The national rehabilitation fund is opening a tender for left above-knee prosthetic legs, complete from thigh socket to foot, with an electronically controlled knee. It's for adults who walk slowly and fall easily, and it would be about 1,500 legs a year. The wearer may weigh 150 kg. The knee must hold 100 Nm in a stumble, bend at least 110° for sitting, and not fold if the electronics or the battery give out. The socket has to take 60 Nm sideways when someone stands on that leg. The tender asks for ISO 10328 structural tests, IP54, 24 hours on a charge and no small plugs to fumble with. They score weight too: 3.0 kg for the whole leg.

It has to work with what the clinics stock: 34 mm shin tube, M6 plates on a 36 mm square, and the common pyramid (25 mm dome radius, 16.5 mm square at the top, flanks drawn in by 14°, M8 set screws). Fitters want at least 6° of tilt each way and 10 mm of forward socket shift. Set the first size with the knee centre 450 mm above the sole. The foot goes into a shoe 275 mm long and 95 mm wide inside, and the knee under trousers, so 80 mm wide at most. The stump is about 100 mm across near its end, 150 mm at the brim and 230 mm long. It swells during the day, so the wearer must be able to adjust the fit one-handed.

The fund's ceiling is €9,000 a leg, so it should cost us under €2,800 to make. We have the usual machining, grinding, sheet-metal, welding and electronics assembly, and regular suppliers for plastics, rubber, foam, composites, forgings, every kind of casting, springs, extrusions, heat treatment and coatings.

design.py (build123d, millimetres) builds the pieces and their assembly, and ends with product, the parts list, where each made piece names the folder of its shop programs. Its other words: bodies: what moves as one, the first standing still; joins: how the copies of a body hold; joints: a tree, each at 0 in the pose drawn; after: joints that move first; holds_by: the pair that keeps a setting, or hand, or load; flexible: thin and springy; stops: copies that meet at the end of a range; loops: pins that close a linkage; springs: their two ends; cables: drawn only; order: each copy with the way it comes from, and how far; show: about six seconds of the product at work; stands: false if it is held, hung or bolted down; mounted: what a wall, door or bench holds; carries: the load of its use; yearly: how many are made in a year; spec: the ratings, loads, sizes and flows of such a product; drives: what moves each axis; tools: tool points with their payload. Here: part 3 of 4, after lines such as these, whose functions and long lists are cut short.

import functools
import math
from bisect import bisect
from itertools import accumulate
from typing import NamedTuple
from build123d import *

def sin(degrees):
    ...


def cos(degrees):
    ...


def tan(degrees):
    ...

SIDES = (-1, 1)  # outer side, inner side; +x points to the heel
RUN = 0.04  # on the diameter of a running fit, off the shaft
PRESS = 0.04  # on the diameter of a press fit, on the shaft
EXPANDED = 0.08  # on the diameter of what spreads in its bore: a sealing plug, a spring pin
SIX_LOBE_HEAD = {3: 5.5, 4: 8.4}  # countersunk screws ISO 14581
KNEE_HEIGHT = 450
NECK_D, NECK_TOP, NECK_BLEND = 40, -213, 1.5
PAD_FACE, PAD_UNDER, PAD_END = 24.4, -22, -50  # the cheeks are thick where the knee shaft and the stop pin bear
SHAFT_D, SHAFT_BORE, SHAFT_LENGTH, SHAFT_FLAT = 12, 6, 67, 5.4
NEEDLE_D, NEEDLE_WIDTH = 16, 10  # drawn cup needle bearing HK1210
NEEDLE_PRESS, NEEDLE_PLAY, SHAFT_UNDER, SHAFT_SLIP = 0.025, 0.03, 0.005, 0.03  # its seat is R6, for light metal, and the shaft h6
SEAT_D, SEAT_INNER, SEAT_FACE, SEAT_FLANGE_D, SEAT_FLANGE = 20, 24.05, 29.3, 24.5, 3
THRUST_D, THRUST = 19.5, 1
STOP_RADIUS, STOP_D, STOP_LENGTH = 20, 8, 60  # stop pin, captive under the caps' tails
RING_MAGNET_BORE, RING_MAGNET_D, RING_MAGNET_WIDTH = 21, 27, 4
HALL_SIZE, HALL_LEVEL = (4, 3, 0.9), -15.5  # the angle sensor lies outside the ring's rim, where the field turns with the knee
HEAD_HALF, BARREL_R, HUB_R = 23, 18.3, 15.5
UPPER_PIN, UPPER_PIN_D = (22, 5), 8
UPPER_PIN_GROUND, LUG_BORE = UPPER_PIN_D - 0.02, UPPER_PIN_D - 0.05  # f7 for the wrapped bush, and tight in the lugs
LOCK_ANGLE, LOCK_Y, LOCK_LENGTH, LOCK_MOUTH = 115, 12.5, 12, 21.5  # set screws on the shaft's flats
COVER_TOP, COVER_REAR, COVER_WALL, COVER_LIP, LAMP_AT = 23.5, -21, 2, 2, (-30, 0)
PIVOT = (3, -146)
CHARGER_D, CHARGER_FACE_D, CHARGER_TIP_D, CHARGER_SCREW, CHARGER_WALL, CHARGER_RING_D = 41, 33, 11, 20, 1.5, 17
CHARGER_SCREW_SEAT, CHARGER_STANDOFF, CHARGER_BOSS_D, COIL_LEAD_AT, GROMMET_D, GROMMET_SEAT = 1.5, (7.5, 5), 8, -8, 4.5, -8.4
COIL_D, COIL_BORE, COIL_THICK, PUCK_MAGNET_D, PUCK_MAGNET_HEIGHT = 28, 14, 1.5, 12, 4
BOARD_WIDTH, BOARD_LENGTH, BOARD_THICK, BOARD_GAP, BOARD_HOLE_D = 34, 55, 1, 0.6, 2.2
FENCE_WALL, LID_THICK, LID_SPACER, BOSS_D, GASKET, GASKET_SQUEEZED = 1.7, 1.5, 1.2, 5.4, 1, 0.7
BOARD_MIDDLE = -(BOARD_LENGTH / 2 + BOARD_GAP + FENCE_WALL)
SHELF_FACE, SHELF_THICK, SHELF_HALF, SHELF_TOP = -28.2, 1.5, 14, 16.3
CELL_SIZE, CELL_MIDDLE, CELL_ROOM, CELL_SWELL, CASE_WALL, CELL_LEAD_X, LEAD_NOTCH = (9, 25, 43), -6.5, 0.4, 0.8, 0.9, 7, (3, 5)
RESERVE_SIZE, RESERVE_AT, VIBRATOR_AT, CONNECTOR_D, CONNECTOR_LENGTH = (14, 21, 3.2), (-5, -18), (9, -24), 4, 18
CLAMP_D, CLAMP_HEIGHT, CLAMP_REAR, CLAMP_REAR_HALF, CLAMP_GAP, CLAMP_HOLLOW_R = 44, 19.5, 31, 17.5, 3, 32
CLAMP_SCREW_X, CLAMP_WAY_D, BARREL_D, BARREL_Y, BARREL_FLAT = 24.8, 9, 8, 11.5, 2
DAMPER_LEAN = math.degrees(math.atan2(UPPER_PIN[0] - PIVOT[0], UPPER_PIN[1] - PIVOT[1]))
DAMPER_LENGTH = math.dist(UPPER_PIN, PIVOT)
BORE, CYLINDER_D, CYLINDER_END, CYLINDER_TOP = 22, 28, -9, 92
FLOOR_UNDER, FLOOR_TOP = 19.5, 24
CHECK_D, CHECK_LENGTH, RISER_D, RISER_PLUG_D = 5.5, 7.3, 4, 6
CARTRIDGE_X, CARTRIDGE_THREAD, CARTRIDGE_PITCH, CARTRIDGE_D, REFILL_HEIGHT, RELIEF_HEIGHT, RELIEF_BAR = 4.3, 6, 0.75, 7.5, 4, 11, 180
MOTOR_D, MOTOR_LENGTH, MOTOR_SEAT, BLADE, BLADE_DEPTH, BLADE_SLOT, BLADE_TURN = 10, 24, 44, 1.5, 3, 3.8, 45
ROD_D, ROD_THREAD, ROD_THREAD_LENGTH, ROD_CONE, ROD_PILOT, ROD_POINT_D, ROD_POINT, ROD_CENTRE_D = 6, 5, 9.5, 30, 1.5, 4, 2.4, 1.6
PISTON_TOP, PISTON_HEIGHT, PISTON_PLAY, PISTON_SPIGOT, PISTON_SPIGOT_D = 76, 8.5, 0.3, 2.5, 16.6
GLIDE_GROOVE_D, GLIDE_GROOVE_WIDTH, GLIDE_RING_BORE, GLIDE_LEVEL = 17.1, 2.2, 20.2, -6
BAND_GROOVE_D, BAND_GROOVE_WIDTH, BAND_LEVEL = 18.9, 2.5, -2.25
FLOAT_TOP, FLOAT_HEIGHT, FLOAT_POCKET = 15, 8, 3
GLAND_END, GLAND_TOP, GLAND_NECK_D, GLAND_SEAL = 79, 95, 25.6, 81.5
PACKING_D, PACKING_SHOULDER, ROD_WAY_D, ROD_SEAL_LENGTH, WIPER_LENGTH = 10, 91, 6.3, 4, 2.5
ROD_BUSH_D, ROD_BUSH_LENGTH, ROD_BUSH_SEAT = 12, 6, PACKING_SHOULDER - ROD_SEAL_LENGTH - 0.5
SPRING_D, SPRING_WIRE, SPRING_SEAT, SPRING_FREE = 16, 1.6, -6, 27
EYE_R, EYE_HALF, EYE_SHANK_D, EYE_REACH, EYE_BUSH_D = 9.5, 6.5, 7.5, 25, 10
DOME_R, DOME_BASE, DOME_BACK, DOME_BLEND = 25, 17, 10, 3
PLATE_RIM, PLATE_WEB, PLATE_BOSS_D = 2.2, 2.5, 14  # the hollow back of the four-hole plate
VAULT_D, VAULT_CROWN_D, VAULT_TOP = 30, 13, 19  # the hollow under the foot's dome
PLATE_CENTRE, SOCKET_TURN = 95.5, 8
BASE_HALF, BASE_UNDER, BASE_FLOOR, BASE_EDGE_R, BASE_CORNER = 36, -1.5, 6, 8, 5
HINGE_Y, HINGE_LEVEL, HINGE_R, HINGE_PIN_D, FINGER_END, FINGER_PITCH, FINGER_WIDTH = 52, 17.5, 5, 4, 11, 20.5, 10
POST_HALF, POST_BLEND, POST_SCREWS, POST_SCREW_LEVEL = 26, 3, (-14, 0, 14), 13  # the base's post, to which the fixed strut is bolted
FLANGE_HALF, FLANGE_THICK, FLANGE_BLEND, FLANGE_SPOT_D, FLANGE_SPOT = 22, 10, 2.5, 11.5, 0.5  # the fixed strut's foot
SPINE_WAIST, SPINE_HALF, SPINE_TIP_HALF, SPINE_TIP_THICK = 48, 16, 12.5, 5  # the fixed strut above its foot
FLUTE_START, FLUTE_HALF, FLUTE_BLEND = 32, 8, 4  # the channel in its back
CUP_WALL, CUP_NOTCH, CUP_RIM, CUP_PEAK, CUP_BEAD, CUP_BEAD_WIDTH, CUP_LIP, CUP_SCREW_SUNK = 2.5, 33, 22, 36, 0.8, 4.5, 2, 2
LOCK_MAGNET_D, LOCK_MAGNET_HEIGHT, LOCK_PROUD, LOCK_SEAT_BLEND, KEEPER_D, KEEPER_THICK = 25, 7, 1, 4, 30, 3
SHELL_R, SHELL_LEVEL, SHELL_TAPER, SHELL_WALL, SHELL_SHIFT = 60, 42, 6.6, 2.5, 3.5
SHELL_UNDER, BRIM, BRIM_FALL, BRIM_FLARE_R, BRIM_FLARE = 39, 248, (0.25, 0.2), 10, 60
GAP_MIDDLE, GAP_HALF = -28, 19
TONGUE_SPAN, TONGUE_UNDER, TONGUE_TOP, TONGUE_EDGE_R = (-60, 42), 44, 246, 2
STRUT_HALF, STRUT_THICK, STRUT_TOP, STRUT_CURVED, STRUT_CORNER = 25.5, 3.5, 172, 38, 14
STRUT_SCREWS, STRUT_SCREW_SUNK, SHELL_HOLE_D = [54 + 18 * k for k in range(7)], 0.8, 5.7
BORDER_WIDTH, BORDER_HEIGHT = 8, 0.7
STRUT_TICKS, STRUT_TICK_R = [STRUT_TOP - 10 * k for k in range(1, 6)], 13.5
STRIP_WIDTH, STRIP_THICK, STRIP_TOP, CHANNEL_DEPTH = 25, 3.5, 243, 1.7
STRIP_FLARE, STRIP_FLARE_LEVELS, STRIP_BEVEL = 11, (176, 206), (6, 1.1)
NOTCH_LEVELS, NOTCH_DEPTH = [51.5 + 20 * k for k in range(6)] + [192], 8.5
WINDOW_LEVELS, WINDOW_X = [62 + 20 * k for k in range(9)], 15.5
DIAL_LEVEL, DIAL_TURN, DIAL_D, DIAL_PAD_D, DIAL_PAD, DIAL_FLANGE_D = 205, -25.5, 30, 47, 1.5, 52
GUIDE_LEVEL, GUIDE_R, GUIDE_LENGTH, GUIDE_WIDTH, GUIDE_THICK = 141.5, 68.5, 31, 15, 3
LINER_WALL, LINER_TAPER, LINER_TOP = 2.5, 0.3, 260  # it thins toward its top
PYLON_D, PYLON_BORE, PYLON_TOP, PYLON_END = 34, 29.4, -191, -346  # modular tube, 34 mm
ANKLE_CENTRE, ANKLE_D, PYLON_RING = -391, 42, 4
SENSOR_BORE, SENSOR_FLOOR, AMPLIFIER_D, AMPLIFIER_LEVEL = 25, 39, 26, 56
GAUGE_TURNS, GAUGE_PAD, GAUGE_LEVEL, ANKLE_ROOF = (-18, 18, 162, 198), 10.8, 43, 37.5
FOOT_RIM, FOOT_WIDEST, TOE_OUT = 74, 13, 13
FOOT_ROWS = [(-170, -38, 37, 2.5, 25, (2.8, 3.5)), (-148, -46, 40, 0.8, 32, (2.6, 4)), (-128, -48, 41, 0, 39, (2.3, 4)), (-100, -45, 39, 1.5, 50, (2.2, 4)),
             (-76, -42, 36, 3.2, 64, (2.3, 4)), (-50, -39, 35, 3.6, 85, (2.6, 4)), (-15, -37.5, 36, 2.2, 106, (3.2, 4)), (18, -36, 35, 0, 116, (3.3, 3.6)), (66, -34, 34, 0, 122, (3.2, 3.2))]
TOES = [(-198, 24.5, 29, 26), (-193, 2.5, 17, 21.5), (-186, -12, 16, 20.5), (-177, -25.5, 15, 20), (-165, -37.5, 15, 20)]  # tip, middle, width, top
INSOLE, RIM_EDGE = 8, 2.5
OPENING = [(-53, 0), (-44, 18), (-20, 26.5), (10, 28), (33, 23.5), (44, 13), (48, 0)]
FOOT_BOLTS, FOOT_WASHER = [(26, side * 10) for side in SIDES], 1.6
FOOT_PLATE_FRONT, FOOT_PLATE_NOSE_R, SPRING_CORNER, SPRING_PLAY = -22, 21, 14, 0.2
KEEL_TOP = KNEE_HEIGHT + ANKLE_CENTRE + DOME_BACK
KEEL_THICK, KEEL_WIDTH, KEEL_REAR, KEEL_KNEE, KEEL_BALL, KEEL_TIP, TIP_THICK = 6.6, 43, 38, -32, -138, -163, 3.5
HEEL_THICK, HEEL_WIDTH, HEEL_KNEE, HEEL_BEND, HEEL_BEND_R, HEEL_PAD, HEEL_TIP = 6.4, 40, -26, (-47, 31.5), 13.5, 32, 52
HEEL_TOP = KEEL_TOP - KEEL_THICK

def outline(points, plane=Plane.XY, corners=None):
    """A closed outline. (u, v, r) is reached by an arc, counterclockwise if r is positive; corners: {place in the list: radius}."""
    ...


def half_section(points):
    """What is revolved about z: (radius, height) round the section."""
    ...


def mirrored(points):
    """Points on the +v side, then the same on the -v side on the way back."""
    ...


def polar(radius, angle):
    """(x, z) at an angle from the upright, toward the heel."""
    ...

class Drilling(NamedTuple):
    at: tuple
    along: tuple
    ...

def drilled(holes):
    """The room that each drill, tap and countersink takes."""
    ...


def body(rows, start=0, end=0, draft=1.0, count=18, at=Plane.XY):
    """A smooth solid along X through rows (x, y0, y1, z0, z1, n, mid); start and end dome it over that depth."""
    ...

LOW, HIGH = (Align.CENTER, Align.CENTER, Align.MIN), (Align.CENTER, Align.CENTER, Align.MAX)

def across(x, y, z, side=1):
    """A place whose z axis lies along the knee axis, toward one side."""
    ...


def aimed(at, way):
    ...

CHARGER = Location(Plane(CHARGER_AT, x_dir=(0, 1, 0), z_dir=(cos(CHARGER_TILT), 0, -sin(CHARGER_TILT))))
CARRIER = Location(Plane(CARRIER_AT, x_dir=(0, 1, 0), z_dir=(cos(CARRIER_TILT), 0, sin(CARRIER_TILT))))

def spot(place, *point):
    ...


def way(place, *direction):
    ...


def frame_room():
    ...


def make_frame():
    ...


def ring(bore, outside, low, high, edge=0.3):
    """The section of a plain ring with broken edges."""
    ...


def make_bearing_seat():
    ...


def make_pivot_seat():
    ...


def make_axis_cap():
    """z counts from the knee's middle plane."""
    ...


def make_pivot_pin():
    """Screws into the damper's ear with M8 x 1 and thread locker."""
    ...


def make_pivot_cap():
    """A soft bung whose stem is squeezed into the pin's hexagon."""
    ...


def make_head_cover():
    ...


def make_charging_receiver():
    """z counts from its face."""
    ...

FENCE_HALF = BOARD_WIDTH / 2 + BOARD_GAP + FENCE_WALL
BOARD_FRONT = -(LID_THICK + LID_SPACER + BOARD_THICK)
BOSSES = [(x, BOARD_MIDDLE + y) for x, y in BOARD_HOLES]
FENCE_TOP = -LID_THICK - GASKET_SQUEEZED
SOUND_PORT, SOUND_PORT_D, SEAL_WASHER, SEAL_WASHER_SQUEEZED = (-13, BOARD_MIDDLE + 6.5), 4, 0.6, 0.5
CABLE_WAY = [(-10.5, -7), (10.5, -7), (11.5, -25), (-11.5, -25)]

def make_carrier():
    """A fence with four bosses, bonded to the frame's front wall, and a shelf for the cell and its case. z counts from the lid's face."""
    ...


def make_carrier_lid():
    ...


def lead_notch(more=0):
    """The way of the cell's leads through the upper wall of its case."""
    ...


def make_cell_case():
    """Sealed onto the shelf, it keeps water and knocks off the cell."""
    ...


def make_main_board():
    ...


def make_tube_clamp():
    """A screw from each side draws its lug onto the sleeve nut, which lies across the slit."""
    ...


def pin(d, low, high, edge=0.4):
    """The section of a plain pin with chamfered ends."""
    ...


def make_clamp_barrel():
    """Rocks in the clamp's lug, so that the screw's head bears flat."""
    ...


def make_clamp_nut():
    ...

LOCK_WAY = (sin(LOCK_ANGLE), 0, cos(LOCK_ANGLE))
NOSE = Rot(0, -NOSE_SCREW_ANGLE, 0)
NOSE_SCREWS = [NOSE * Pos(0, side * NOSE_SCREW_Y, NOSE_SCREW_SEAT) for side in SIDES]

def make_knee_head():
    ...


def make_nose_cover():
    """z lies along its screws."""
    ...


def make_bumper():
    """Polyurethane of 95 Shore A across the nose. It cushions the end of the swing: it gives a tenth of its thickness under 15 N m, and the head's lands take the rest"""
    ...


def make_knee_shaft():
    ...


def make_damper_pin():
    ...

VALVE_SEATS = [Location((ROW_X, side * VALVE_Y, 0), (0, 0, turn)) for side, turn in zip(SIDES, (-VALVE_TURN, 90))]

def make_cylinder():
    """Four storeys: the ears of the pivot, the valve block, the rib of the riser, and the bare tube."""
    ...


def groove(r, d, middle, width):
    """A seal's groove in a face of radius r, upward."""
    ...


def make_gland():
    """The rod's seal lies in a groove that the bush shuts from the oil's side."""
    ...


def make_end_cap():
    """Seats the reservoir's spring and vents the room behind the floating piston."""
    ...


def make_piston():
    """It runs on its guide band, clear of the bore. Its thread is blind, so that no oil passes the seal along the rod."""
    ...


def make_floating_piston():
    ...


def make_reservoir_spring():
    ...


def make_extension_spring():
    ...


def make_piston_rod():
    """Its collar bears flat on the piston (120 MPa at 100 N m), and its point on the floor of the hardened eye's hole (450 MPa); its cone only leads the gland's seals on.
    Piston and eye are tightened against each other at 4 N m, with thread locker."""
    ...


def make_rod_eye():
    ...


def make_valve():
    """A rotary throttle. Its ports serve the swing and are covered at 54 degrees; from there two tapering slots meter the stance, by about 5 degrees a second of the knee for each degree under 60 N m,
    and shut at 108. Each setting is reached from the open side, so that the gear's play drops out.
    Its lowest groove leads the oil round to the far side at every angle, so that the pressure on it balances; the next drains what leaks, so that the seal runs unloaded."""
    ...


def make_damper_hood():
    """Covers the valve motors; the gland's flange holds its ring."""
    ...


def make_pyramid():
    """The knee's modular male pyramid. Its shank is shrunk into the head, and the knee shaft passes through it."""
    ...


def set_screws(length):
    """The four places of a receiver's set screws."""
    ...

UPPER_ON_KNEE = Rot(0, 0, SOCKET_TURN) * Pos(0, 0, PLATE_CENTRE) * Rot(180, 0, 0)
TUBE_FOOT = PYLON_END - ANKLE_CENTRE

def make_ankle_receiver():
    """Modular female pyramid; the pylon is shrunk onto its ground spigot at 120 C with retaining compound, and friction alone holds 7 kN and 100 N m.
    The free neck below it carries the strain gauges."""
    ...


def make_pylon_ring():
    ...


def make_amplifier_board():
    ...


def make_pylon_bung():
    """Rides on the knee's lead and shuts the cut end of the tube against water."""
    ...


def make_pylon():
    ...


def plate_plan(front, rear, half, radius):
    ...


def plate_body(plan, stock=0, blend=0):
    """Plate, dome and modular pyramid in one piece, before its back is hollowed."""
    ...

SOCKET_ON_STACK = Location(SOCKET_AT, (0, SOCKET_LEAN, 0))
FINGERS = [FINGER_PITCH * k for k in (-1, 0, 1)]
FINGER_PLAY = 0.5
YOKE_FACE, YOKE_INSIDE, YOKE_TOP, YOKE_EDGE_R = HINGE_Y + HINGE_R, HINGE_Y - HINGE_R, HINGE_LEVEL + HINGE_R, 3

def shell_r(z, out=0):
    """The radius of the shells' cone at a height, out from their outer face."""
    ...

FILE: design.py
def cone_wall(inner, outer, low, high):
    """The section of a conical wall, on the -y side."""
    return outline([(-shell_r(low, inner), low), (-shell_r(high, inner), high), (-shell_r(high, outer), high), (-shell_r(low, outer), low)], Plane.YZ)


def on_cone(z, out=0, turn=0):
    """A place on the cone, turned from the -y side toward the heel, with z pointing out."""
    return Rot(0, 0, turn) * Location(Plane((0, -shell_r(z, out), z), x_dir=(1, 0, 0), z_dir=(0, -cos(SHELL_TAPER), -sin(SHELL_TAPER))))


def shell_holes(turn):
    return [Drilling(spot(on_cone(z, 0, turn), 0, 0, 0), way(on_cone(z, 0, turn), 0, 0, -1), SHELL_HOLE_D, 5) for z in STRUT_SCREWS]


BRIM_PLANE = Plane((0, 0, BRIM), z_dir=(*BRIM_FALL, 1))


def shell_section(turn):
    """Up the main shell's wall, which bends outward at the brim and ends in a full round; its outermost point lies in the brim's plane."""
    lean, half = SHELL_TAPER + BRIM_FLARE, SHELL_WALL / 2
    centre = Vector(polar(BRIM_FLARE_R, 90 + SHELL_TAPER))
    outer, middle, inner = (centre + Vector(polar(BRIM_FLARE_R + k * half, lean - 90)) for k in range(3))
    fall = BRIM_FALL[0] * sin(turn) - BRIM_FALL[1] * cos(turn)
    level = (BRIM - middle.Y - fall * shell_r(0, middle.X + half)) / (1 + fall * tan(SHELL_TAPER))
    lip = [(Vector(0, 0),), (outer, -BRIM_FLARE_R), (middle + Vector(polar(half, lean)), half), (inner, half), (Vector(polar(SHELL_WALL * cos(SHELL_TAPER), SHELL_TAPER - 90)), BRIM_FLARE_R + SHELL_WALL)]
    wall = [(shell_r(SHELL_UNDER, -SHELL_WALL), SHELL_UNDER), (shell_r(SHELL_UNDER), SHELL_UNDER), *((shell_r(level) + p.X, level + p.Y, *arc) for p, *arc in lip)]
    return Rot(0, 0, turn - 90) * half_section(wall)


def main_shell_moulding():
    count = 36
    with BuildPart() as shell:
        loft([shell_section(GAP_MIDDLE + GAP_HALF - 2 + (364 - 2 * GAP_HALF) * k / count) for k in range(count + 1)])
        for side in SIDES:  # draft of the edges, under the strips
            edge = outline([(0, SHELL_UNDER - 1), (side * 260 * tan(0.6), SHELL_UNDER + 259), (-side * 5, SHELL_UNDER + 259), (-side * 5, SHELL_UNDER - 1)], Plane.XZ.offset(75))
            extrude(Rot(0, 0, GAP_MIDDLE + side * GAP_HALF) * edge, amount=25, both=True, mode=Mode.SUBTRACT)
    return shell.part


def make_main_shell():
    """Wraps the thigh from the front round the inner side and the back to the outer side."""
    with BuildPart() as shell:
        add(main_shell_moulding())
        add(drilled(shell_holes(180)), mode=Mode.SUBTRACT)
    return shell.part


DIAL = on_cone(DIAL_LEVEL, DIAL_PAD, DIAL_TURN)
DIAL_PEGS, DIAL_PEG_D = [(0, side * 10) for side in SIDES], 3  # they take the lace's torque
DIAL_HOLES = [Drilling(spot(DIAL, x, y, 0), way(DIAL, 0, 0, -1), d, 6) for x, y, d in ((0, 0, 3.4), *((*peg, DIAL_PEG_D + 0.1) for peg in DIAL_PEGS))]


def dial_pad(inset):
    """The raised seat of the lace dial, or the hollow under it."""
    return DIAL * Solid.revolve(half_section([(0, -9), (DIAL_PAD_D / 2 + 3 - inset, -9), (DIAL_D / 2 + 3 - inset / 2, -inset), (0, -inset)]), 360, Axis.Z)


def strut_outline(out=0):
    half, top = STRUT_HALF + out, STRUT_TOP + out
    return outline([(-half, 0), (half, 0), (half, top), (-half, top)], Plane.XZ.offset(58), dict.fromkeys((2, 3), STRUT_CORNER + out))


def side_shell_moulding():
    with BuildPart(mode=Mode.PRIVATE) as border:  # round the strut
        revolve(Rot(0, 0, -40) * cone_wall(-1, BORDER_HEIGHT, TONGUE_UNDER, TONGUE_TOP), Axis.Z, 80)
        extrude(strut_outline(BORDER_WIDTH), amount=30, both=True, mode=Mode.INTERSECT)
        extrude(strut_outline(0.4), amount=30, both=True, mode=Mode.SUBTRACT)
    with BuildPart(mode=Mode.PRIVATE) as flange:  # round the dial's seat
        revolve(Rot(0, 0, DIAL_TURN - 30) * cone_wall(-1, BORDER_HEIGHT, STRUT_TOP, TONGUE_TOP), Axis.Z, 60)
        with Locations(DIAL):
            Cylinder(DIAL_FLANGE_D / 2, 20, mode=Mode.INTERSECT)
    with BuildPart() as shell:
        revolve(Rot(0, 0, TONGUE_SPAN[0]) * cone_wall(-12, 0, TONGUE_UNDER, TONGUE_TOP + 1), Axis.Z, TONGUE_SPAN[1] - TONGUE_SPAN[0])
        add([dial_pad(0), border.part])
        add(flange.part)
        room = [(0, TONGUE_UNDER - 1), *((shell_r(z, -SHELL_WALL), z) for z in (TONGUE_UNDER - 1, TONGUE_TOP)), (shell_r(TONGUE_TOP, 2), TONGUE_TOP), (shell_r(TONGUE_TOP, 2), TONGUE_TOP + 2), (0, TONGUE_TOP + 2)]
        revolve(outline(room, Plane.YZ, {2: TONGUE_EDGE_R}), Axis.Z, mode=Mode.SUBTRACT)
        add(dial_pad(SHELL_WALL), mode=Mode.SUBTRACT)
    return shell.part


def make_side_shell():
    """The tongue under the lace."""
    with BuildPart() as shell:
        add(side_shell_moulding())
        add(drilled(shell_holes(0) + DIAL_HOLES), mode=Mode.SUBTRACT)
    return shell.part


STRUT_HINGE_Y, STRUT_FACE = -(HINGE_Y + SHELL_SHIFT), STRUT_THICK * cos(SHELL_TAPER)
STRUT_HOLES = [Drilling(spot(on_cone(z), 0, 0, STRUT_FACE), way(on_cone(z), 0, 0, -1), 3.4, 5, sink=6.7 + 2 * STRUT_SCREW_SUNK) for z in STRUT_SCREWS]
STRUT_PIN_HOLES = [Drilling((side * (STRUT_HALF + 0.5), STRUT_HINGE_Y, HINGE_LEVEL), (-side, 0, 0), HINGE_PIN_D + 0.1, STRUT_HALF + 1) for side in SIDES]
STRUT_HEEL, FINGER_HALF = YOKE_TOP + FINGER_PLAY, HINGE_R - 0.4


def strut_section(z, middle=None):
    """Across the strut: curved to the shell, or all but flat over the hinge."""
    edges = []
    for side, out in zip(SIDES, (0, STRUT_THICK)):
        r = shell_r(z, out)
        rim, crown = (-math.sqrt(r * r - (STRUT_HALF + 2) ** 2), -r) if middle is None else (middle - side * (HINGE_R - 1) + bow for bow in (0.2, -0.2))
        edges.append(Edge.make_three_point_arc((-STRUT_HALF - 2, rim, z), (0, crown, z), (STRUT_HALF + 2, rim, z)))
    return Face(Wire(edges + [Edge.make_line(edges[0] @ t, edges[1] @ t) for t in (0, 1)]))


def drafted_plan(x, half):
    """Seen from above, widest in the plane of the hinge, where the die parts."""
    return outline([(x + side * (half - 0.02 - abs(y) * tan(2)), STRUT_HINGE_Y + side * y) for side in SIDES for y in (-10, 0, 10)])


def strut_casting():
    with BuildPart() as strut:
        loft([strut_section(STRUT_HEEL - 0.1, STRUT_HINGE_Y), strut_section(STRUT_CURVED)], ruled=True)
        extrude(drafted_plan(0, STRUT_HALF), amount=STRUT_TOP, mode=Mode.INTERSECT)
        heel = [(STRUT_HINGE_Y + y, STRUT_HEEL + abs(y) * tan(2)) for y in (-10, 0, 10)]
        extrude(outline([*heel, (STRUT_HINGE_Y, 0)], Plane.YZ), amount=BASE_HALF, both=True, mode=Mode.SUBTRACT)
        revolve(Rot(0, 0, -35) * cone_wall(0, STRUT_THICK, STRUT_CURVED, STRUT_TOP + 2), Axis.Z, 70)
        extrude(strut_outline(), amount=30, both=True, mode=Mode.INTERSECT)
        finger = [(STRUT_HINGE_Y + y, z) for z, y in mirrored([(FINGER_END, FINGER_HALF), (STRUT_HEEL - 2, FINGER_HALF), (STRUT_HEEL + 0.5, HINGE_R - 1.6)])]
        for x in FINGERS:
            with BuildPart(mode=Mode.PRIVATE) as knuckle:
                extrude(outline(finger, Plane.YZ.offset(x), {0: 2, 5: 2}), amount=FINGER_WIDTH, both=True)
                extrude(drafted_plan(x, FINGER_WIDTH / 2), amount=STRUT_CURVED, mode=Mode.INTERSECT)
            add(knuckle.part)
        with BuildPart(mode=Mode.PRIVATE) as ticks:  # the length scale: arcs along which the strut is cut short
            with BuildSketch(Plane.XZ.offset(50)):
                for side in SIDES:
                    with Locations([(side * (STRUT_HALF - STRUT_CORNER), z - STRUT_CORNER) for z in STRUT_TICKS]):
                        SlotArc(Edge.make_three_point_arc(*(polar(STRUT_TICK_R, side * angle) for angle in (0, 30, 60))), 1)
            extrude(amount=40)
            revolve(cone_wall(STRUT_THICK - 0.4, STRUT_THICK + 1, 100, STRUT_TOP), Axis.Z, mode=Mode.INTERSECT)
        add(ticks.part, mode=Mode.SUBTRACT)
    return strut.part


def make_strut():
    """Carries the side shell and swings open on one pin."""
    with BuildPart() as strut:
        add(strut_casting())
        add(drilled(STRUT_HOLES + STRUT_PIN_HOLES), mode=Mode.SUBTRACT)
    return strut.part


FLANGE_FACE = YOKE_FACE + SHELL_SHIFT
FLANGE_SEATS = [(x, -FLANGE_FACE - FLANGE_THICK, POST_SCREW_LEVEL) for x in POST_SCREWS]
FLANGE_HOLES = [Drilling(at, (0, 1, 0), 6.4, FLANGE_THICK + 1) for at in FLANGE_SEATS]
SPINE_TIP = shell_r(STRUT_TOP, SPINE_TIP_THICK)
SPINE_LEAN = math.degrees(math.atan2(SPINE_TIP - FLANGE_FACE - FLANGE_THICK - FLANGE_SPOT, STRUT_TOP - POST_SCREW_LEVEL))


def spine_plan():
    side = [(FLANGE_HALF, BASE_UNDER), (FLANGE_HALF, YOKE_TOP + 2), (SPINE_HALF, SPINE_WAIST), (SPINE_TIP_HALF, STRUT_TOP)]
    return outline(side + [(-x, z) for x, z in reversed(side)], Plane.XZ.offset(FLANGE_FACE), dict(enumerate((6, 20, 60, 8, 8, 60, 20, 6))))


def spine_flute():
    """Its floor runs along the shell, and takes the heads of the shell's screws."""
    floor = Plane(on_cone(FLUTE_START, STRUT_THICK))
    with BuildPart() as flute:
        extrude(outline([(-FLUTE_HALF, 0), (FLUTE_HALF, 0), (FLUTE_HALF, STRUT_TOP), (-FLUTE_HALF, STRUT_TOP)], floor, dict.fromkeys((0, 1), FLUTE_HALF - 1)), amount=20)
        fillet(flute.faces().sort_by(Axis(floor.origin, floor.z_dir))[0].edges().sort_by(Axis.Z)[:-1], FLUTE_BLEND)
    return flute.part


def make_fixed_strut():
    """Carries the main shell and the socket's sideways moment of 60 N m: a channel that rests on the base's post and is bolted to its face at 10 N m"""
    ledge, heel = YOKE_INSIDE + SHELL_SHIFT, SPINE_TIP - (STRUT_TOP - BASE_UNDER) * tan(SPINE_LEAN)
    side = [(-FLANGE_FACE, YOKE_TOP), (-FLANGE_FACE, BASE_UNDER), (-heel, BASE_UNDER), (-SPINE_TIP, STRUT_TOP), (-ledge, STRUT_TOP), (-ledge, YOKE_TOP)]
    with BuildPart() as strut:
        extrude(outline(side, Plane.YZ, {0: FLANGE_BLEND}), amount=POST_HALF, both=True)
        extrude(spine_plan(), amount=30, both=True, mode=Mode.INTERSECT)
        revolve(Rot(0, 0, -45) * cone_wall(-40, 0, YOKE_TOP - 5, STRUT_TOP + 1), Axis.Z, 90, mode=Mode.SUBTRACT)
        add(spine_flute(), mode=Mode.SUBTRACT)
        with Locations([across(*at, -1) for at in FLANGE_SEATS]):
            Cylinder(FLANGE_SPOT_D / 2, 2, align=LOW, mode=Mode.SUBTRACT)
        add(drilled(STRUT_HOLES + FLANGE_HOLES), mode=Mode.SUBTRACT)
    return strut.part


def make_rear_strip():
    """Stiffens a shell edge and guides the lace: in at a notch, along the channel under the windows, out at another notch."""
    face, flared, (bevel, drop) = Plane.XZ.offset(45), STRIP_WIDTH + STRIP_FLARE, STRIP_BEVEL
    with BuildPart() as strip:
        revolve(Rot(0, 0, -5) * cone_wall(0, STRIP_THICK, SHELL_UNDER - 1, STRIP_TOP + 1), Axis.Z, 40)
        with BuildSketch(face):
            add(outline([(0, SHELL_UNDER), (STRIP_WIDTH, SHELL_UNDER), (STRIP_WIDTH, STRIP_FLARE_LEVELS[0]), (flared, STRIP_FLARE_LEVELS[1], -46), (flared, STRIP_TOP), (0, STRIP_TOP)],
                        corners={0: 7, 3: 15, 4: 4, 5: 7}))
            for z in NOTCH_LEVELS:
                add(outline([(-1, z - 2.2), (NOTCH_DEPTH - 1.2, z - 1.2), (NOTCH_DEPTH - 1.2, z + 1.2, 1.2), (-1, z + 4.5, -16)]), mode=Mode.SUBTRACT)
            with Locations([(WINDOW_X, z) for z in WINDOW_LEVELS]):
                SlotOverall(9, 2.2, rotation=90, mode=Mode.SUBTRACT)
            with Locations((WINDOW_X, SHELL_UNDER + 2)):
                SlotOverall(11, 2.2, rotation=90, mode=Mode.SUBTRACT)
        extrude(amount=50, mode=Mode.INTERSECT)
        with BuildPart(mode=Mode.PRIVATE) as channel:
            revolve(Rot(0, 0, -5) * cone_wall(-1, CHANNEL_DEPTH, SHELL_UNDER, STRIP_TOP), Axis.Z, 40)
            extrude(outline([(5, NOTCH_LEVELS[0] - 3), (WINDOW_X + 2, NOTCH_LEVELS[0] - 3), (WINDOW_X + 2, NOTCH_LEVELS[-1] + 4), (5, NOTCH_LEVELS[-1] + 4)], face), amount=50, mode=Mode.INTERSECT)
        add(channel.part, mode=Mode.SUBTRACT)
        edge = outline([(-bevel, STRIP_THICK - 2 * drop), (bevel, STRIP_THICK), (-bevel, STRIP_THICK + drop)], Plane.XZ)
        extrude(on_cone(SHELL_LEVEL) * edge, amount=STRIP_TOP, both=True, mode=Mode.SUBTRACT)
    return strip.part


def make_front_strip():
    with BuildPart() as strip:
        add(make_rear_strip())
        mirror(about=Plane.YZ, mode=Mode.REPLACE)
    return strip.part


GUIDE_SLANT, GUIDE_GROOVE, BRIDGE_AT, BRIDGE_SIZE = 20, 1.3, 9, (5, 2.7, 0.9)
BRIDGES = [Rot(0, 0, side * GUIDE_SLANT) * Pos(end * BRIDGE_AT, 0, GUIDE_THICK) for side in SIDES for end in SIDES]


def guide_windows():
    """The mould forms each bridge through a window under it."""
    return [place * Pos(-BRIDGE_SIZE[0] / 2, -GUIDE_GROOVE / 2, -GUIDE_THICK - 1) * Solid.make_box(BRIDGE_SIZE[0], GUIDE_GROOVE, GUIDE_THICK + 1) for place in BRIDGES]


def make_lace_guide():
    """Keeps the two runs of the lace apart where they cross; each is threaded under two bridges."""
    x, y = GUIDE_LENGTH / 2, GUIDE_WIDTH / 2
    with BuildPart() as guide:
        extrude(outline([(x, -y, -32), (x, y, -14), (-x, y, -32), (-x, -y, -14)], corners=dict.fromkeys(range(4), 0.8)), amount=GUIDE_THICK)
        for side in SIDES:
            with Locations(Location((0, 0, GUIDE_THICK), (0, 0, side * GUIDE_SLANT))):
                Box(2 * GUIDE_LENGTH, GUIDE_GROOVE, 1.6, align=HIGH, mode=Mode.SUBTRACT)
        with Locations(BRIDGES):
            Box(*BRIDGE_SIZE, align=LOW)
        add(guide_windows(), mode=Mode.SUBTRACT)
    return guide.part


LINER_END = BASE_FLOOR + CUP_WALL


def liner_section(inset):
    out, end = -SHELL_WALL - SHELL_SHIFT - inset, LINER_END + inset * 2.8
    return half_section([(0, end), (24 - inset, end), (shell_r(SHELL_LEVEL, out), SHELL_LEVEL, 36.5 - inset), (shell_r(290, out + LINER_TAPER * inset), 290), (0, 290)])


def make_liner():
    with BuildPart() as liner:
        revolve(liner_section(0), Axis.Z)
        revolve(liner_section(LINER_WALL), Axis.Z, mode=Mode.SUBTRACT)
        split(bisect_by=BRIM_PLANE.offset(LINER_TOP - BRIM), keep=Keep.BOTTOM)
        with Locations((0, 0, LINER_END)):
            Cylinder(KEEPER_D / 2, LOCK_PROUD + KEEPER_THICK, align=LOW, mode=Mode.SUBTRACT)
    return liner.part


def make_keeper():
    """The steel tip of the liner, which the magnet holds; primed and bonded in with silicone."""
    with BuildPart() as keeper:
        Cylinder(KEEPER_D / 2, KEEPER_THICK, align=LOW)
    return keeper.part


# ---------------------------------------------------------------- foot
FOOT_BOLT_HOLES = [Drilling((x, y, DOME_BASE), (0, 0, -1), 8.4, DOME_BASE - DOME_BACK + 1, sink=17.9) for x, y in FOOT_BOLTS]
SPRING_HOLES = [Drilling((x, y, KEEL_TOP), (0, 0, -1), 8.4, KEEL_THICK + HEEL_THICK + 1) for x, y in FOOT_BOLTS]


def foot_plate_plan():
    return outline(mirrored([(KEEL_REAR, KEEL_WIDTH / 2), (FOOT_PLATE_FRONT, KEEL_WIDTH / 2)]), corners={0: SPRING_CORNER, 1: FOOT_PLATE_NOSE_R, 2: FOOT_PLATE_NOSE_R, 3: SPRING_CORNER})


def foot_plate_vault():
    points = [(0, DOME_BACK - 2), (VAULT_D / 2, DOME_BACK - 2), (VAULT_D / 2, DOME_BASE - PLATE_WEB), (VAULT_CROWN_D / 2, VAULT_TOP), (0, VAULT_TOP)]
    return Solid.revolve(outline(points, Plane.XZ, {2: 5, 3: 8}), 360, Axis.Z)


def make_foot_plate():
    """Solid from the dome to the bolts, where the forefoot's moment passes."""
    with BuildPart() as plate:
        add(plate_body(foot_plate_plan(), blend=DOME_BLEND))
        add(foot_plate_vault(), mode=Mode.SUBTRACT)
        add(drilled(FOOT_BOLT_HOLES), mode=Mode.SUBTRACT)
    return plate.part


def keel_spring():
    """Keel and heel are one bought module of carbon laminate."""
    side = [(KEEL_REAR, KEEL_TOP), (KEEL_KNEE, KEEL_TOP), (KEEL_BALL, INSOLE + 4.6), (KEEL_TIP, INSOLE + TIP_THICK), (KEEL_TIP, INSOLE), (KEEL_BALL, INSOLE), (KEEL_KNEE + 2, HEEL_TOP), (KEEL_REAR, HEEL_TOP)]
    with BuildPart() as keel:
        extrude(outline(side, Plane.XZ, {1: 70, 2: 46, 5: 50, 6: 70 - KEEL_THICK}), amount=KEEL_WIDTH, both=True)
        extrude(plate_plan(KEEL_TIP, KEEL_REAR, KEEL_WIDTH / 2, SPRING_CORNER), amount=FOOT_RIM, mode=Mode.INTERSECT)
        add(drilled(SPRING_HOLES), mode=Mode.SUBTRACT)
    return keel.part


def heel_bend(r):
    """Three points round the heel spring's bend, from its upper leg to its lower."""
    return [(HEEL_BEND[0] + x, HEEL_BEND[1] + z) for x, z in (polar(r, angle) for angle in (-35, -100, -185))]


def heel_spring():
    inner = HEEL_BEND_R - HEEL_THICK
    (a, b, c), (d, e, f) = heel_bend(inner), heel_bend(HEEL_BEND_R)
    side = [(KEEL_REAR, HEEL_TOP), (KEEL_REAR, HEEL_TOP - HEEL_THICK), (HEEL_KNEE + 2, HEEL_TOP - HEEL_THICK), a, (*b, inner), (*c, inner), (HEEL_PAD, INSOLE + TIP_THICK), (HEEL_TIP, INSOLE + TIP_THICK),
            (HEEL_TIP, INSOLE), (HEEL_PAD - 4, INSOLE), f, (*e, -HEEL_BEND_R), (*d, -HEEL_BEND_R), (HEEL_KNEE, HEEL_TOP)]
    with BuildPart() as heel:
        for rear, low in ((HEEL_TIP, 0), (KEEL_REAR, HEEL_BEND[1])):
            extrude(Pos(0, 0, low) * plate_plan(-100, rear, HEEL_WIDTH / 2, SPRING_CORNER), amount=HEEL_BEND[1])
        extrude(outline(side, Plane.XZ, {2: 30 - HEEL_THICK, 9: 40, 13: 30}), amount=HEEL_WIDTH, both=True, mode=Mode.INTERSECT)
        add(drilled(SPRING_HOLES), mode=Mode.SUBTRACT)
    return heel.part


def make_heel_wedge():
    """Foam between the heel spring's legs: it damps the heel's strike."""
    (x0, z0), front, rear = heel_bend(HEEL_BEND_R - HEEL_THICK)[2], -14, 10
    lower = [(x, z0 + (INSOLE + TIP_THICK - z0) * (x - x0) / (HEEL_PAD - x0)) for x in (front, rear)]
    with BuildPart() as wedge:
        extrude(outline([*lower, (rear, HEEL_TOP - HEEL_THICK), (front, HEEL_TOP - HEEL_THICK)], Plane.XZ), amount=HEEL_WIDTH / 2 - 1, both=True)
    return wedge.part


def toe(tip, y, width, top):
    rows = [(tip, y - width / 2, y + width / 2, 3.5, top - 1.5), (tip + 22, y - width / 2, y + width / 2, 3.2, top), (tip + 50, y * 0.9 - width / 3, y * 0.9 + width / 3, 6, top + 2)]
    with BuildPart() as digit:
        add(body([(*row, (2.6, 3), FOOT_WIDEST) for row in rows], start=width * 0.45, draft=2, count=14))
        with BuildSketch(Plane((tip + width * 0.45 + 1, y, top - 2.7), z_dir=(-sin(12), 0, cos(12)), x_dir=(cos(12), 0, sin(12)))):  # its nail
            RectangleRounded(width * 0.75, width * 0.6, width * 0.22)
        extrude(amount=5, taper=-25, mode=Mode.SUBTRACT)
    return digit.part


@functools.cache
def foot_last():
    return body([(*row, FOOT_WIDEST) for row in FOOT_ROWS], start=14, end=40, draft=2, count=30)


def foot_pocket(more=0):
    """The room of the heel spring, from the sole to the rim."""
    rims = [Wire([Edge.make_spline([Vector(x * (along + more), y * (wide + more), z) for x, y in mirrored(OPENING)], periodic=True)])
            for along, wide, z in ((0.945, 0.91, -1), (1.005, 1.008, FOOT_RIM + 14))]
    return Solid.make_loft(rims, ruled=True)


def foot_tunnel(more=0):
    """The room of the springs, open toward the sole. It is snug on the keel's tip, and leaves a lip over the heel's."""
    tips = INSOLE + TIP_THICK
    roof = [(HEEL_TIP + 5, tips), (HEEL_PAD, tips), (-25, 26), (-25, 76), (-50, 64), (-100, 37), (KEEL_BALL, tips + 4), (KEEL_BALL - 11, tips + 0.9), (KEEL_TIP, tips), (KEEL_TIP - 5, tips)]
    with BuildPart() as tunnel:
        extrude(outline([(KEEL_TIP - 5, -1), (HEEL_TIP + 5, -1), *((x, z + more) for x, z in roof)], Plane.XZ), amount=KEEL_WIDTH, both=True)
        with BuildSketch(Plane.XY.offset(-1)):
            add(plate_plan(KEEL_TIP - SPRING_PLAY - more, 0, KEEL_WIDTH / 2 + SPRING_PLAY + more, SPRING_CORNER))
            add(plate_plan(-60, HEEL_TIP + SPRING_PLAY + more, HEEL_WIDTH / 2 + SPRING_PLAY + more, SPRING_CORNER))
        extrude(amount=FOOT_RIM + 5, mode=Mode.INTERSECT)
    return tunnel.part


def make_foot_shell():
    """Open under the springs and shut by the sole, so that its cores draw"""
    with BuildPart() as shell:
        add(foot_last())
        for sizes in TOES:
            add(toe(*sizes))
        split(bisect_by=Plane.XY.offset(FOOT_RIM), keep=Keep.BOTTOM)
        chamfer(shell.faces().filter_by(Plane.XY).sort_by(Axis.Z)[-1].edges(), RIM_EDGE)
        add(foot_pocket(), mode=Mode.SUBTRACT)
        add(foot_tunnel(), mode=Mode.SUBTRACT)
    return shell.part


def make_sole():
    with BuildPart() as sole:
        add(foot_pocket())
        add(foot_tunnel())
        split(bisect_by=Plane.XY.offset(INSOLE), keep=Keep.BOTTOM)
        add(foot_last(), mode=Mode.INTERSECT)
    return sole.part


# ---------------------------------------------------------------- bought parts
def screw(d, length, head, key, socket_top, socket_depth):
    """head: the section above the shank, from the shank's edge to the axis."""
    with BuildPart() as part:
        revolve(half_section([(0, -length), (0.38 * d, -length), (d / 2, 0.12 * d - length), *head]), Axis.Z)
        with BuildSketch(Plane.XY.offset(socket_top)):
            RegularPolygon(key / 2, 6, major_radius=False)
        extrude(amount=-socket_depth, mode=Mode.SUBTRACT)
    return part.part


def set_screw(d, length):
    return screw(d, length, [(d / 2, -0.08 * d), (0.42 * d, 0), (0, 0)], d / 2, 0, min(0.55 * d, length / 2.5))


def countersunk_screw(d, length):
    return screw(d, length, [(d / 2, -0.62 * d), (1.12 * d - 0.02, -0.02), (1.12 * d - 0.02, 0), (0, 0)], {2: 1.3, 3: 2, 6: 4, 8: 5}[d], 0, 0.42 * d)


def six_lobe_screw(d, length):
    r = SIX_LOBE_HEAD[d] / 2
    with BuildPart() as part:
        revolve(half_section([(0, -length), (0.38 * d, -length), (d / 2, 0.12 * d - length), (d / 2, d / 2 - r), (r, 0), (0, 0)]), Axis.Z)
        with BuildSketch():
            Circle(0.48 * d)
            with PolarLocations(0.52 * d, 6):
                Circle(0.18 * d, mode=Mode.SUBTRACT)
        extrude(amount=-0.3 * d, mode=Mode.SUBTRACT)
    return part.part

def cap_screw(d, length, head_d, key):
    return screw(d, length, [(d / 2, 0), (head_d / 2, 0), (head_d / 2, 0.9 * d), (head_d / 2 - 0.1 * d, d), (0, d)], key, d, 0.55 * d)


def button_screw(d, length):
    return screw(d, length, [(d / 2, 0), (0.95 * d, 0), (0.4 * d, 0.55 * d, d), (0, 0.55 * d)], {3: 2, 4: 2.5, 6: 4}[d], 0.55 * d, 0.35 * d)


def tapping_screw(d, length):
    with BuildPart() as part:
        revolve(half_section([(0, -length), (0.1 * d, -length), (d / 2, 0.8 * d - length), (d / 2, 0), (0.95 * d, 0), (0.95 * d, 0.48 * d), (0.62 * d, 0.83 * d, d), (0, 0.83 * d)]), Axis.Z)
        with Locations((0, 0, 0.83 * d)):
            Box(d, d / 4, d / 2, align=HIGH, mode=Mode.SUBTRACT)
            Box(d / 4, d, d / 2, align=HIGH, mode=Mode.SUBTRACT)
    return part.part


def turned(points):
    with BuildPart() as part:
        revolve(half_section(points), Axis.Z)
    return part.part


def tube(bore, outside, low, high):
    return turned([(bore / 2, low), (outside / 2, low), (outside / 2, high), (bore / 2, high)])


def block(length, width, height, radius):
    with BuildPart() as part:
        with BuildSketch():
            RectangleRounded(length, width, radius)
        extrude(amount=height)
    return part.part


def lock_nut():
    with BuildPart() as part:
        with BuildSketch():
            RegularPolygon(6.5, 6, major_radius=False)
        extrude(amount=6.8)
        Cylinder(6.2, 9.2, align=LOW)
        Cylinder(4, 9.2, align=LOW, mode=Mode.SUBTRACT)
    return part.part


def shell_nut():
    r = (SHELL_HOLE_D + EXPANDED) / 2
    with BuildPart() as part:
        revolve(half_section([(1.5, -0.8), (3.7, -0.8), (4.5, 0, 0.8), (r, 0), (r, 2.1), (r - 0.3, 2.4), (1.5, 2.4)]), Axis.Z)
        with Locations((0, 0, -0.3)):  # slot for a driver
            Box(10, 0.8, 1, align=HIGH, mode=Mode.SUBTRACT)
    return part.part


def o_ring(bore, cord):
    with BuildPart() as part:
        Torus((bore + cord) / 2, cord / 2)
    return part.part


def lip_seal(length):
    """Its lips spread toward +z."""
    a, b, lip = ROD_D / 2, PACKING_D / 2, 0.2
    return turned([(a, 0), (b - 0.3, 0), (b, 0.3), (b + lip, length - 0.4), (b - 0.5, length), ((a + b) / 2, length - 1), (a + 0.5, length), (a - lip, length - 0.4)])


def guide_band():
    """A strip with a gap between its ends."""
    half = BAND_GROOVE_WIDTH / 2 - 0.05
    with BuildPart() as part:
        revolve(half_section([(BAND_GROOVE_D / 2, -half), (BORE / 2, -half), (BORE / 2, half), (BAND_GROOVE_D / 2, half)]), Axis.Z, 350)
    return part.part


def check_valve():
    """A ball off its seat, lifted by flow toward +z."""
    r = (CHECK_D + EXPANDED) / 2
    with BuildPart() as part:
        revolve(half_section([(1.1, 0), (CHECK_D / 2 - 0.2, 0), (r, 0.3), (r, CHECK_LENGTH), (1.3, CHECK_LENGTH), (1.3, CHECK_LENGTH - 0.7), (2.1, CHECK_LENGTH - 0.7), (2.1, 2.5), (1.1, 1.5)]), Axis.Z)
        with Locations((0, 0, 4.2)):
            Sphere(1.4)
        with Locations((0, 0, 5.2)):
            Box(CHECK_D - 0.6, 0.8, 1.2, align=LOW)
    return part.part


def cartridge(height):
    """A screw-in ball valve, with its shoulder at z = 0."""
    under, r = FLOOR_UNDER - FLOOR_TOP, CARTRIDGE_THREAD / 2
    with BuildPart() as part:
        revolve(half_section([(1.1, under), (r - 0.4, under), (r, under + 0.4), (r, 0), (CARTRIDGE_D / 2, 0), (CARTRIDGE_D / 2, height), (1.3, height), (1.3, height - 2), (2.1, height - 2),
                              (2.1, under + 2.5), (1.1, under + 1.5)]), Axis.Z)
        with BuildSketch(Plane.XY.offset(height)):
            RegularPolygon(1.5, 6, major_radius=False)
        extrude(amount=-2, mode=Mode.SUBTRACT)
        Sphere(1.4)
        Box(CARTRIDGE_THREAD - 1, 0.8, 1.2)
    return part.part


def gearmotor():
    return turned([(0, 2), (1.3, 2), (1.3, 0), (MOTOR_D / 2, 0), (MOTOR_D / 2, 10), (MOTOR_D / 2 - 0.15, 10), (MOTOR_D / 2 - 0.15, MOTOR_LENGTH - 0.5), (MOTOR_D / 2 - 0.6, MOTOR_LENGTH), (0, MOTOR_LENGTH)])


def gearmotor_shaft():
    with BuildPart() as part:
        Cylinder(1.28, 1.95, align=LOW)
        Box(2.1, BLADE - 0.04, BLADE_DEPTH - 0.1, (0, 0, BLADE_TURN), HIGH)
    return part.part


def spring_pin(d, length):
    return turned(ring(0.6 * d, d + EXPANDED, 0, length))


def lead_connector():
    """Plug and socket, mated."""
    r, middle = CONNECTOR_D / 2, CONNECTOR_LENGTH / 2
    return turned([(0, 0), (r - 0.5, 0), (r, 2), *groove(r, CONNECTOR_D - 0.6, middle, 0.6), (r, CONNECTOR_LENGTH - 2), (r - 0.5, CONNECTOR_LENGTH), (0, CONNECTOR_LENGTH)])


def grommet():
    r = GROMMET_D / 2 + 0.15
    return turned([(0.9, -5.5), (r - 0.4, -5.5), (r, -4.5), (r, 0), (r + 0.8, 0), (r + 0.8, 1), (0.9, 1)])


def dial_housing():
    with BuildPart() as part:
        revolve(half_section([(1.5, 0), (DIAL_D / 2 + 1, 0), (DIAL_D / 2 - 1, 5), (4, 5), (4, 7.9), (1.5, 7.9)]), Axis.Z)
        with Locations(DIAL_PEGS):
            Cylinder(DIAL_PEG_D / 2, SHELL_WALL - 0.1, align=HIGH)
    return part.part


def dial_knob():
    with BuildPart() as part:
        revolve(half_section([(0, 8), (4.05, 8), (4.05, 5.2), (DIAL_D / 2, 5.2), (DIAL_D / 2, 9), (DIAL_D / 2 - 2, 11, 2), (DIAL_D / 2 - 3, 11), (DIAL_D / 2 - 3, 10.4), (0, 11.4, 75)]), Axis.Z)
        with PolarLocations(DIAL_D / 2 + 0.6, 24):
            Cylinder(1.2, 30, mode=Mode.SUBTRACT)
    return part.part


# ---------------------------------------------------------------- places
KNEE = Pos(0, 0, KNEE_HEIGHT)
DAMPER = KNEE * Location((PIVOT[0], 0, PIVOT[1]), (0, DAMPER_LEAN, 0))
FOOT = Rot(0, 0, TOE_OUT)
ANKLE = FOOT * KNEE * Pos(0, 0, ANKLE_CENTRE)
STACK = KNEE * Rot(0, 0, SOCKET_TURN)
PLATE = KNEE * UPPER_ON_KNEE
SOCKET = STACK * SOCKET_ON_STACK
MAIN_SHELL, SIDE_SHELL = (SOCKET * Pos(0, side * SHELL_SHIFT, 0) for side in SIDES)
STRUTS = [SIDE_SHELL, MAIN_SHELL * Rot(0, 0, 180)]
FRONT_STRIP, REAR_STRIP = (MAIN_SHELL * Rot(0, 0, GAP_MIDDLE + side * GAP_HALF) for side in SIDES)
GUIDE = MAIN_SHELL * on_cone(GUIDE_LEVEL, GUIDE_R - shell_r(GUIDE_LEVEL), GAP_MIDDLE)
BOARD = KNEE * CARRIER * Pos(0, BOARD_MIDDLE, BOARD_FRONT + BOARD_THICK) * Rot(0, 180, 0)
AMPLIFIER = ANKLE * Pos(0, 0, AMPLIFIER_LEVEL)
CLAMP = KNEE * Pos(0, 0, NECK_TOP - CLAMP_HEIGHT)
CLAMP_AXIS = CLAMP * Pos(CLAMP_SCREW_X, 0, CLAMP_HEIGHT / 2)
VALVES = [DAMPER * seat for seat in VALVE_SEATS]
SHELF = KNEE * Location(Plane((SHELF_FACE, 0, 0), x_dir=(0, -1, 0), z_dir=(-1, 0, 0)))
GAUGES = [ANKLE * Rot(0, 0, turn) * Pos(0, 0, GAUGE_LEVEL) for turn in GAUGE_TURNS]
PLUG = KNEE * Pos(0, 0, PYLON_TOP - 45)
LAMP = KNEE * Pos(*LAMP_AT, COVER_TOP - 4.6)
SHELF_BACK = SHELF * Location((0, 0, -SHELF_THICK), (0, 180, 0))
COIL_FACE = -CHARGER_WALL
MOTOR_CONNECTORS = [KNEE * Pos(-12, side * 23, -58) for side in SIDES]
CELL_CONNECTOR, LAMP_CONNECTOR = (KNEE * Pos(-31, side * 16.8, -10) for side in SIDES)
COIL_CONNECTOR = KNEE * CHARGER * across(11, -10, -5.3)
# the main board's sockets
SOCKETS = {"flexion": (5, -23.5), "extension": (-5, -23.5), "pylon": (4.5, -15.5), "coil": (-4.5, -15.5), "cell": (4, 23.5), "angle": (-4, 23.5), "lamp": (-11, 16.5), "vibrator": (11, 16.5),
           "reserve": (-4.5, 18.2)}


def lid_gasket():
    with BuildPart() as part:
        with BuildSketch(Plane.XY.offset(FENCE_TOP)):
            with Locations((0, BOARD_MIDDLE)):
                RectangleRounded(2 * FENCE_HALF, -2 * BOARD_MIDDLE, 3)
                RectangleRounded(BOARD_WIDTH + 2 * BOARD_GAP, BOARD_LENGTH + 2 * BOARD_GAP, 1.3, mode=Mode.SUBTRACT)
        extrude(amount=GASKET)
    return part.part


def cable_seal(y):
    """Sealant that fills a cable way of the carrier round the leads, and grips them."""
    with BuildPart() as part:
        extrude(outline(CABLE_WAY, Plane.XZ.offset(-y)), amount=FENCE_WALL / 2, both=True)
        add(CARRIER.inverse() * frame_room(), mode=Mode.INTERSECT)
    return part.part


def gauge():
    with BuildPart() as part:
        revolve(half_section([(SENSOR_BORE / 2 - 0.4, -2.5), (SENSOR_BORE / 2, -2.5), (SENSOR_BORE / 2, 2.5), (SENSOR_BORE / 2 - 0.4, 2.5)]).rotate(Axis.Z, -14), Axis.Z, 28)
    return part.part


if __name__ == "__main__":
    bearing_seat, pivot_seat, pivot_pin, valve = make_bearing_seat(), make_pivot_seat(), make_pivot_pin(), make_valve()
    axis_cap, pivot_cap, barrel = make_axis_cap(), make_pivot_cap(), make_clamp_barrel()
    both = [KNEE * across(0, 0, 0, side) for side in SIDES]
    pivots = [KNEE * across(PIVOT[0], 0, PIVOT[1], side) for side in SIDES]
    assembly = Compound(children=[
        FOOT * make_foot_shell(),  # Foot shell-1
        FOOT * make_sole(),  # Sole-1
        FOOT * heel_spring(),  # Heel spring-1
        FOOT * make_heel_wedge(),  # Heel wedge-1
        FOOT * keel_spring(),  # Keel spring-1
        ANKLE * make_foot_plate(),  # Foot plate-1
        *[ANKLE * Pos(x, y, DOME_BASE) * countersunk_screw(8, 35) for x, y in FOOT_BOLTS],  # Foot bolt
        *[FOOT * Pos(x, y, HEEL_TOP - HEEL_THICK - FOOT_WASHER) * tube(8.4, 16, 0, FOOT_WASHER) for x, y in FOOT_BOLTS],  # Foot washer
        *[FOOT * Pos(x, y, HEEL_TOP - HEEL_THICK - FOOT_WASHER) * Rot(180, 0, 0) * lock_nut() for x, y in FOOT_BOLTS],  # Foot nut
        ANKLE * make_ankle_receiver(),  # Ankle receiver-1
        *[ANKLE * place * set_screw(8, 16) for place in set_screws(16)],  # Ankle screw
        *[place * gauge() for place in GAUGES],  # Strain gauge
        AMPLIFIER * make_amplifier_board(),  # Amplifier board-1
        ANKLE * Pos(0, 0, TUBE_FOOT - PYLON_RING) * make_pylon_ring(),  # Pylon ring-1
        FOOT * KNEE * Pos(0, 0, PYLON_END) * make_pylon(),  # Pylon-1
        KNEE * Pos(0, 0, PYLON_TOP) * make_pylon_bung(),  # Pylon bung-1
        PLUG * turned([(0, -14), (2, -14), (3.2, -11), (3.2, 0), (2, 0), (2, 5), (0, 5)]),  # Pylon plug-1
        PLUG * turned([(2, 0), (3.2, 0), (3.2, 11), (2, 14), (0, 14), (0, 5), (2, 5)]),  # Pylon socket-1
        KNEE * make_frame(),  # Frame-1
        CLAMP * make_tube_clamp(),  # Tube clamp-1
        *[CLAMP_AXIS * Location((0, side * BARREL_Y, 0), (0, 0, 90 - side * 90)) * barrel for side in SIDES],  # Clamp barrel
        CLAMP_AXIS * across(0, 0, 0) * make_clamp_nut(),  # Clamp nut-1
        *[CLAMP_AXIS * across(0, side * (BARREL_Y + BARREL_FLAT), 0, side) * cap_screw(5, 12, 8.5, 4) for side in SIDES],  # Clamp screw
        *[place * bearing_seat for place in both],  # Bearing seat
        *[place * Pos(0, 0, SEAT_INNER) * turned(ring(SHAFT_D + NEEDLE_PLAY, NEEDLE_D, 0, NEEDLE_WIDTH)) for place in both],  # Needle bearing
        *[place * Pos(0, 0, HEAD_HALF + 0.02) * tube(SHAFT_D + 0.2, THRUST_D, 0, THRUST) for place in both],  # Thrust washer
        *[place * axis_cap for place in both],  # Axis cap
        KNEE * across(-STOP_RADIUS, -STOP_LENGTH / 2, 0) * turned(pin(STOP_D, 0, STOP_LENGTH, 0.8)),  # Stop pin-1
        *[place * pivot_seat for place in pivots],  # Pivot seat
        *[place * pivot_pin for place in pivots],  # Pivot pin
        *[place * pivot_cap for place in pivots],  # Pivot cap
        KNEE * make_head_cover(),  # Head cover-1
        LAMP * turned([(0, 0), (1.9, 0), (1.9, 1), (1.5, 1), (1.5, 3.6), (0, 5.1, 1.5)]),  # Status lamp-1
        KNEE * across(0, PAD_FACE, HALL_LEVEL, -1) * block(*HALL_SIZE, 0.3),  # Angle sensor-1
        KNEE * CARRIER * make_carrier(),  # Carrier-1
        BOARD * make_main_board(),  # Main board-1
        KNEE * CARRIER * make_carrier_lid(),  # Carrier lid-1
        KNEE * CARRIER * lid_gasket(),  # Lid gasket-1
        KNEE * CARRIER * cable_seal(-FENCE_WALL / 2),  # Upper cable seal-1
        KNEE * CARRIER * cable_seal(2 * BOARD_MIDDLE + FENCE_WALL / 2),  # Lower cable seal-1
        *[KNEE * CARRIER * Pos(x, y, 0) * tube(2.2, 5, 0, SEAL_WASHER) for x, y in BOSSES],  # Sealing washer
        *[KNEE * CARRIER * Pos(x, y, SEAL_WASHER_SQUEEZED) * tapping_screw(2.2, 9) for x, y in BOSSES],  # Lid screw
        KNEE * CARRIER * Pos(*SOUND_PORT) * turned(pin(8, 0, 0.3, 0.05)),  # Sound vent-1
        SHELF * Pos(0, CELL_MIDDLE, 0) * block(*CELL_SIZE[1:], CELL_SIZE[0], 2),  # Cell-1
        SHELF * Pos(0, CELL_MIDDLE, 0) * make_cell_case(),  # Cell case-1
        SHELF * Pos(0, CELL_MIDDLE, 0) * lead_notch(),  # Cell lead seal-1
        SHELF_BACK * Pos(*VIBRATOR_AT) * turned(pin(8, 0, 2.7, 0.3)),  # Vibration motor-1
        SHELF_BACK * Pos(*RESERVE_AT) * block(*RESERVE_SIZE, 1),  # Reserve capacitor-1
        *[place * lead_connector() for place in MOTOR_CONNECTORS],  # Motor connector
        *[place * lead_connector() for place in (CELL_CONNECTOR, LAMP_CONNECTOR, COIL_CONNECTOR)],  # Lead connector
        KNEE * CHARGER * make_charging_receiver(),  # Charging receiver-1
        KNEE * CHARGER * Pos(0, 0, COIL_FACE) * tube(COIL_BORE, COIL_D, -COIL_THICK, 0),  # Charging coil-1
        KNEE * CHARGER * Pos(0, COIL_LEAD_AT, GROMMET_SEAT) * grommet(),  # Grommet-1
        KNEE * CHARGER * Pos(0, 0, COIL_FACE - PUCK_MAGNET_HEIGHT) * turned(pin(PUCK_MAGNET_D, 0, PUCK_MAGNET_HEIGHT, 0.2)),  # Puck magnet-1
        *[KNEE * CHARGER * Pos(0, side * CHARGER_SCREW, -CHARGER_SCREW_SEAT) * six_lobe_screw(3, 12) for side in SIDES],  # Receiver screw
        KNEE * make_knee_head(),  # Knee head-1
        KNEE * Rot(0, LOCK_ANGLE - 90, 0) * across(0, 0, 0) * make_knee_shaft(),  # Knee shaft-1
        *[KNEE * Pos(0, side * LOCK_Y, 0) * aimed(Vector(LOCK_WAY) * (SHAFT_FLAT + LOCK_LENGTH), LOCK_WAY) * set_screw(5, LOCK_LENGTH) for side in SIDES],  # Shaft screw
        KNEE * make_pyramid(),  # Pyramid-1
        KNEE * make_bumper(),  # Bumper-1
        KNEE * NOSE * make_nose_cover(),  # Nose cover-1
        *[KNEE * place * countersunk_screw(2, 6) for place in NOSE_SCREWS],  # Nose screw
        both[1] * Pos(0, 0, HEAD_HALF - RING_MAGNET_WIDTH) * tube(RING_MAGNET_BORE, RING_MAGNET_D, 0, RING_MAGNET_WIDTH),  # Ring magnet-1
        KNEE * across(UPPER_PIN[0], 0, UPPER_PIN[1]) * make_damper_pin(),  # Damper pin-1
        DAMPER * make_cylinder(),  # Cylinder-1
        DAMPER * make_gland(),  # Gland-1
        DAMPER * make_end_cap(),  # End cap-1
        DAMPER * make_damper_hood(),  # Damper hood-1
        DAMPER * Pos(0, 0, FLOAT_TOP) * make_floating_piston(),  # Floating piston-1
        DAMPER * Pos(0, 0, SPRING_SEAT) * make_reservoir_spring(),  # Reservoir spring-1
        DAMPER * Pos(0, 0, PISTON_TOP) * make_piston(),  # Piston-1
        DAMPER * make_piston_rod(),  # Piston rod-1
        DAMPER * Pos(0, 0, DAMPER_LENGTH) * make_rod_eye(),  # Rod eye-1
        DAMPER * across(0, 0, DAMPER_LENGTH) * tube(UPPER_PIN_GROUND + RUN, EYE_BUSH_D, -6, 6),  # Eye bush-1
        DAMPER * Pos(0, 0, FLOOR_TOP) * make_extension_spring(),  # Extension spring-1
        DAMPER * Pos(0, 0, PISTON_TOP + GLIDE_LEVEL) * tube(GLIDE_RING_BORE, BORE, -1, 1),  # Piston seal-1
        DAMPER * Pos(0, 0, PISTON_TOP + GLIDE_LEVEL) * o_ring(17, 1.8),  # Seal energiser-1
        DAMPER * Pos(0, 0, PISTON_TOP + BAND_LEVEL) * guide_band(),  # Guide band-1
        DAMPER * Pos(0, 0, FLOAT_TOP - FLOAT_HEIGHT / 2) * o_ring(19, 1.5),  # Bore seal-1
        DAMPER * Pos(0, 0, GLAND_SEAL) * o_ring(19.5, 1.5),  # Gland seal-1
        DAMPER * Pos(0, 0, ROD_BUSH_SEAT) * turned(ring(ROD_D, ROD_BUSH_D + PRESS, -ROD_BUSH_LENGTH, 0)),  # Rod bush-1
        DAMPER * Pos(0, 0, PACKING_SHOULDER) * Rot(180, 0, 0) * lip_seal(ROD_SEAL_LENGTH),  # Rod seal-1
        DAMPER * Pos(0, 0, GLAND_TOP - WIPER_LENGTH) * lip_seal(WIPER_LENGTH),  # Rod wiper-1
        *[place * valve for place in VALVES],  # Valve
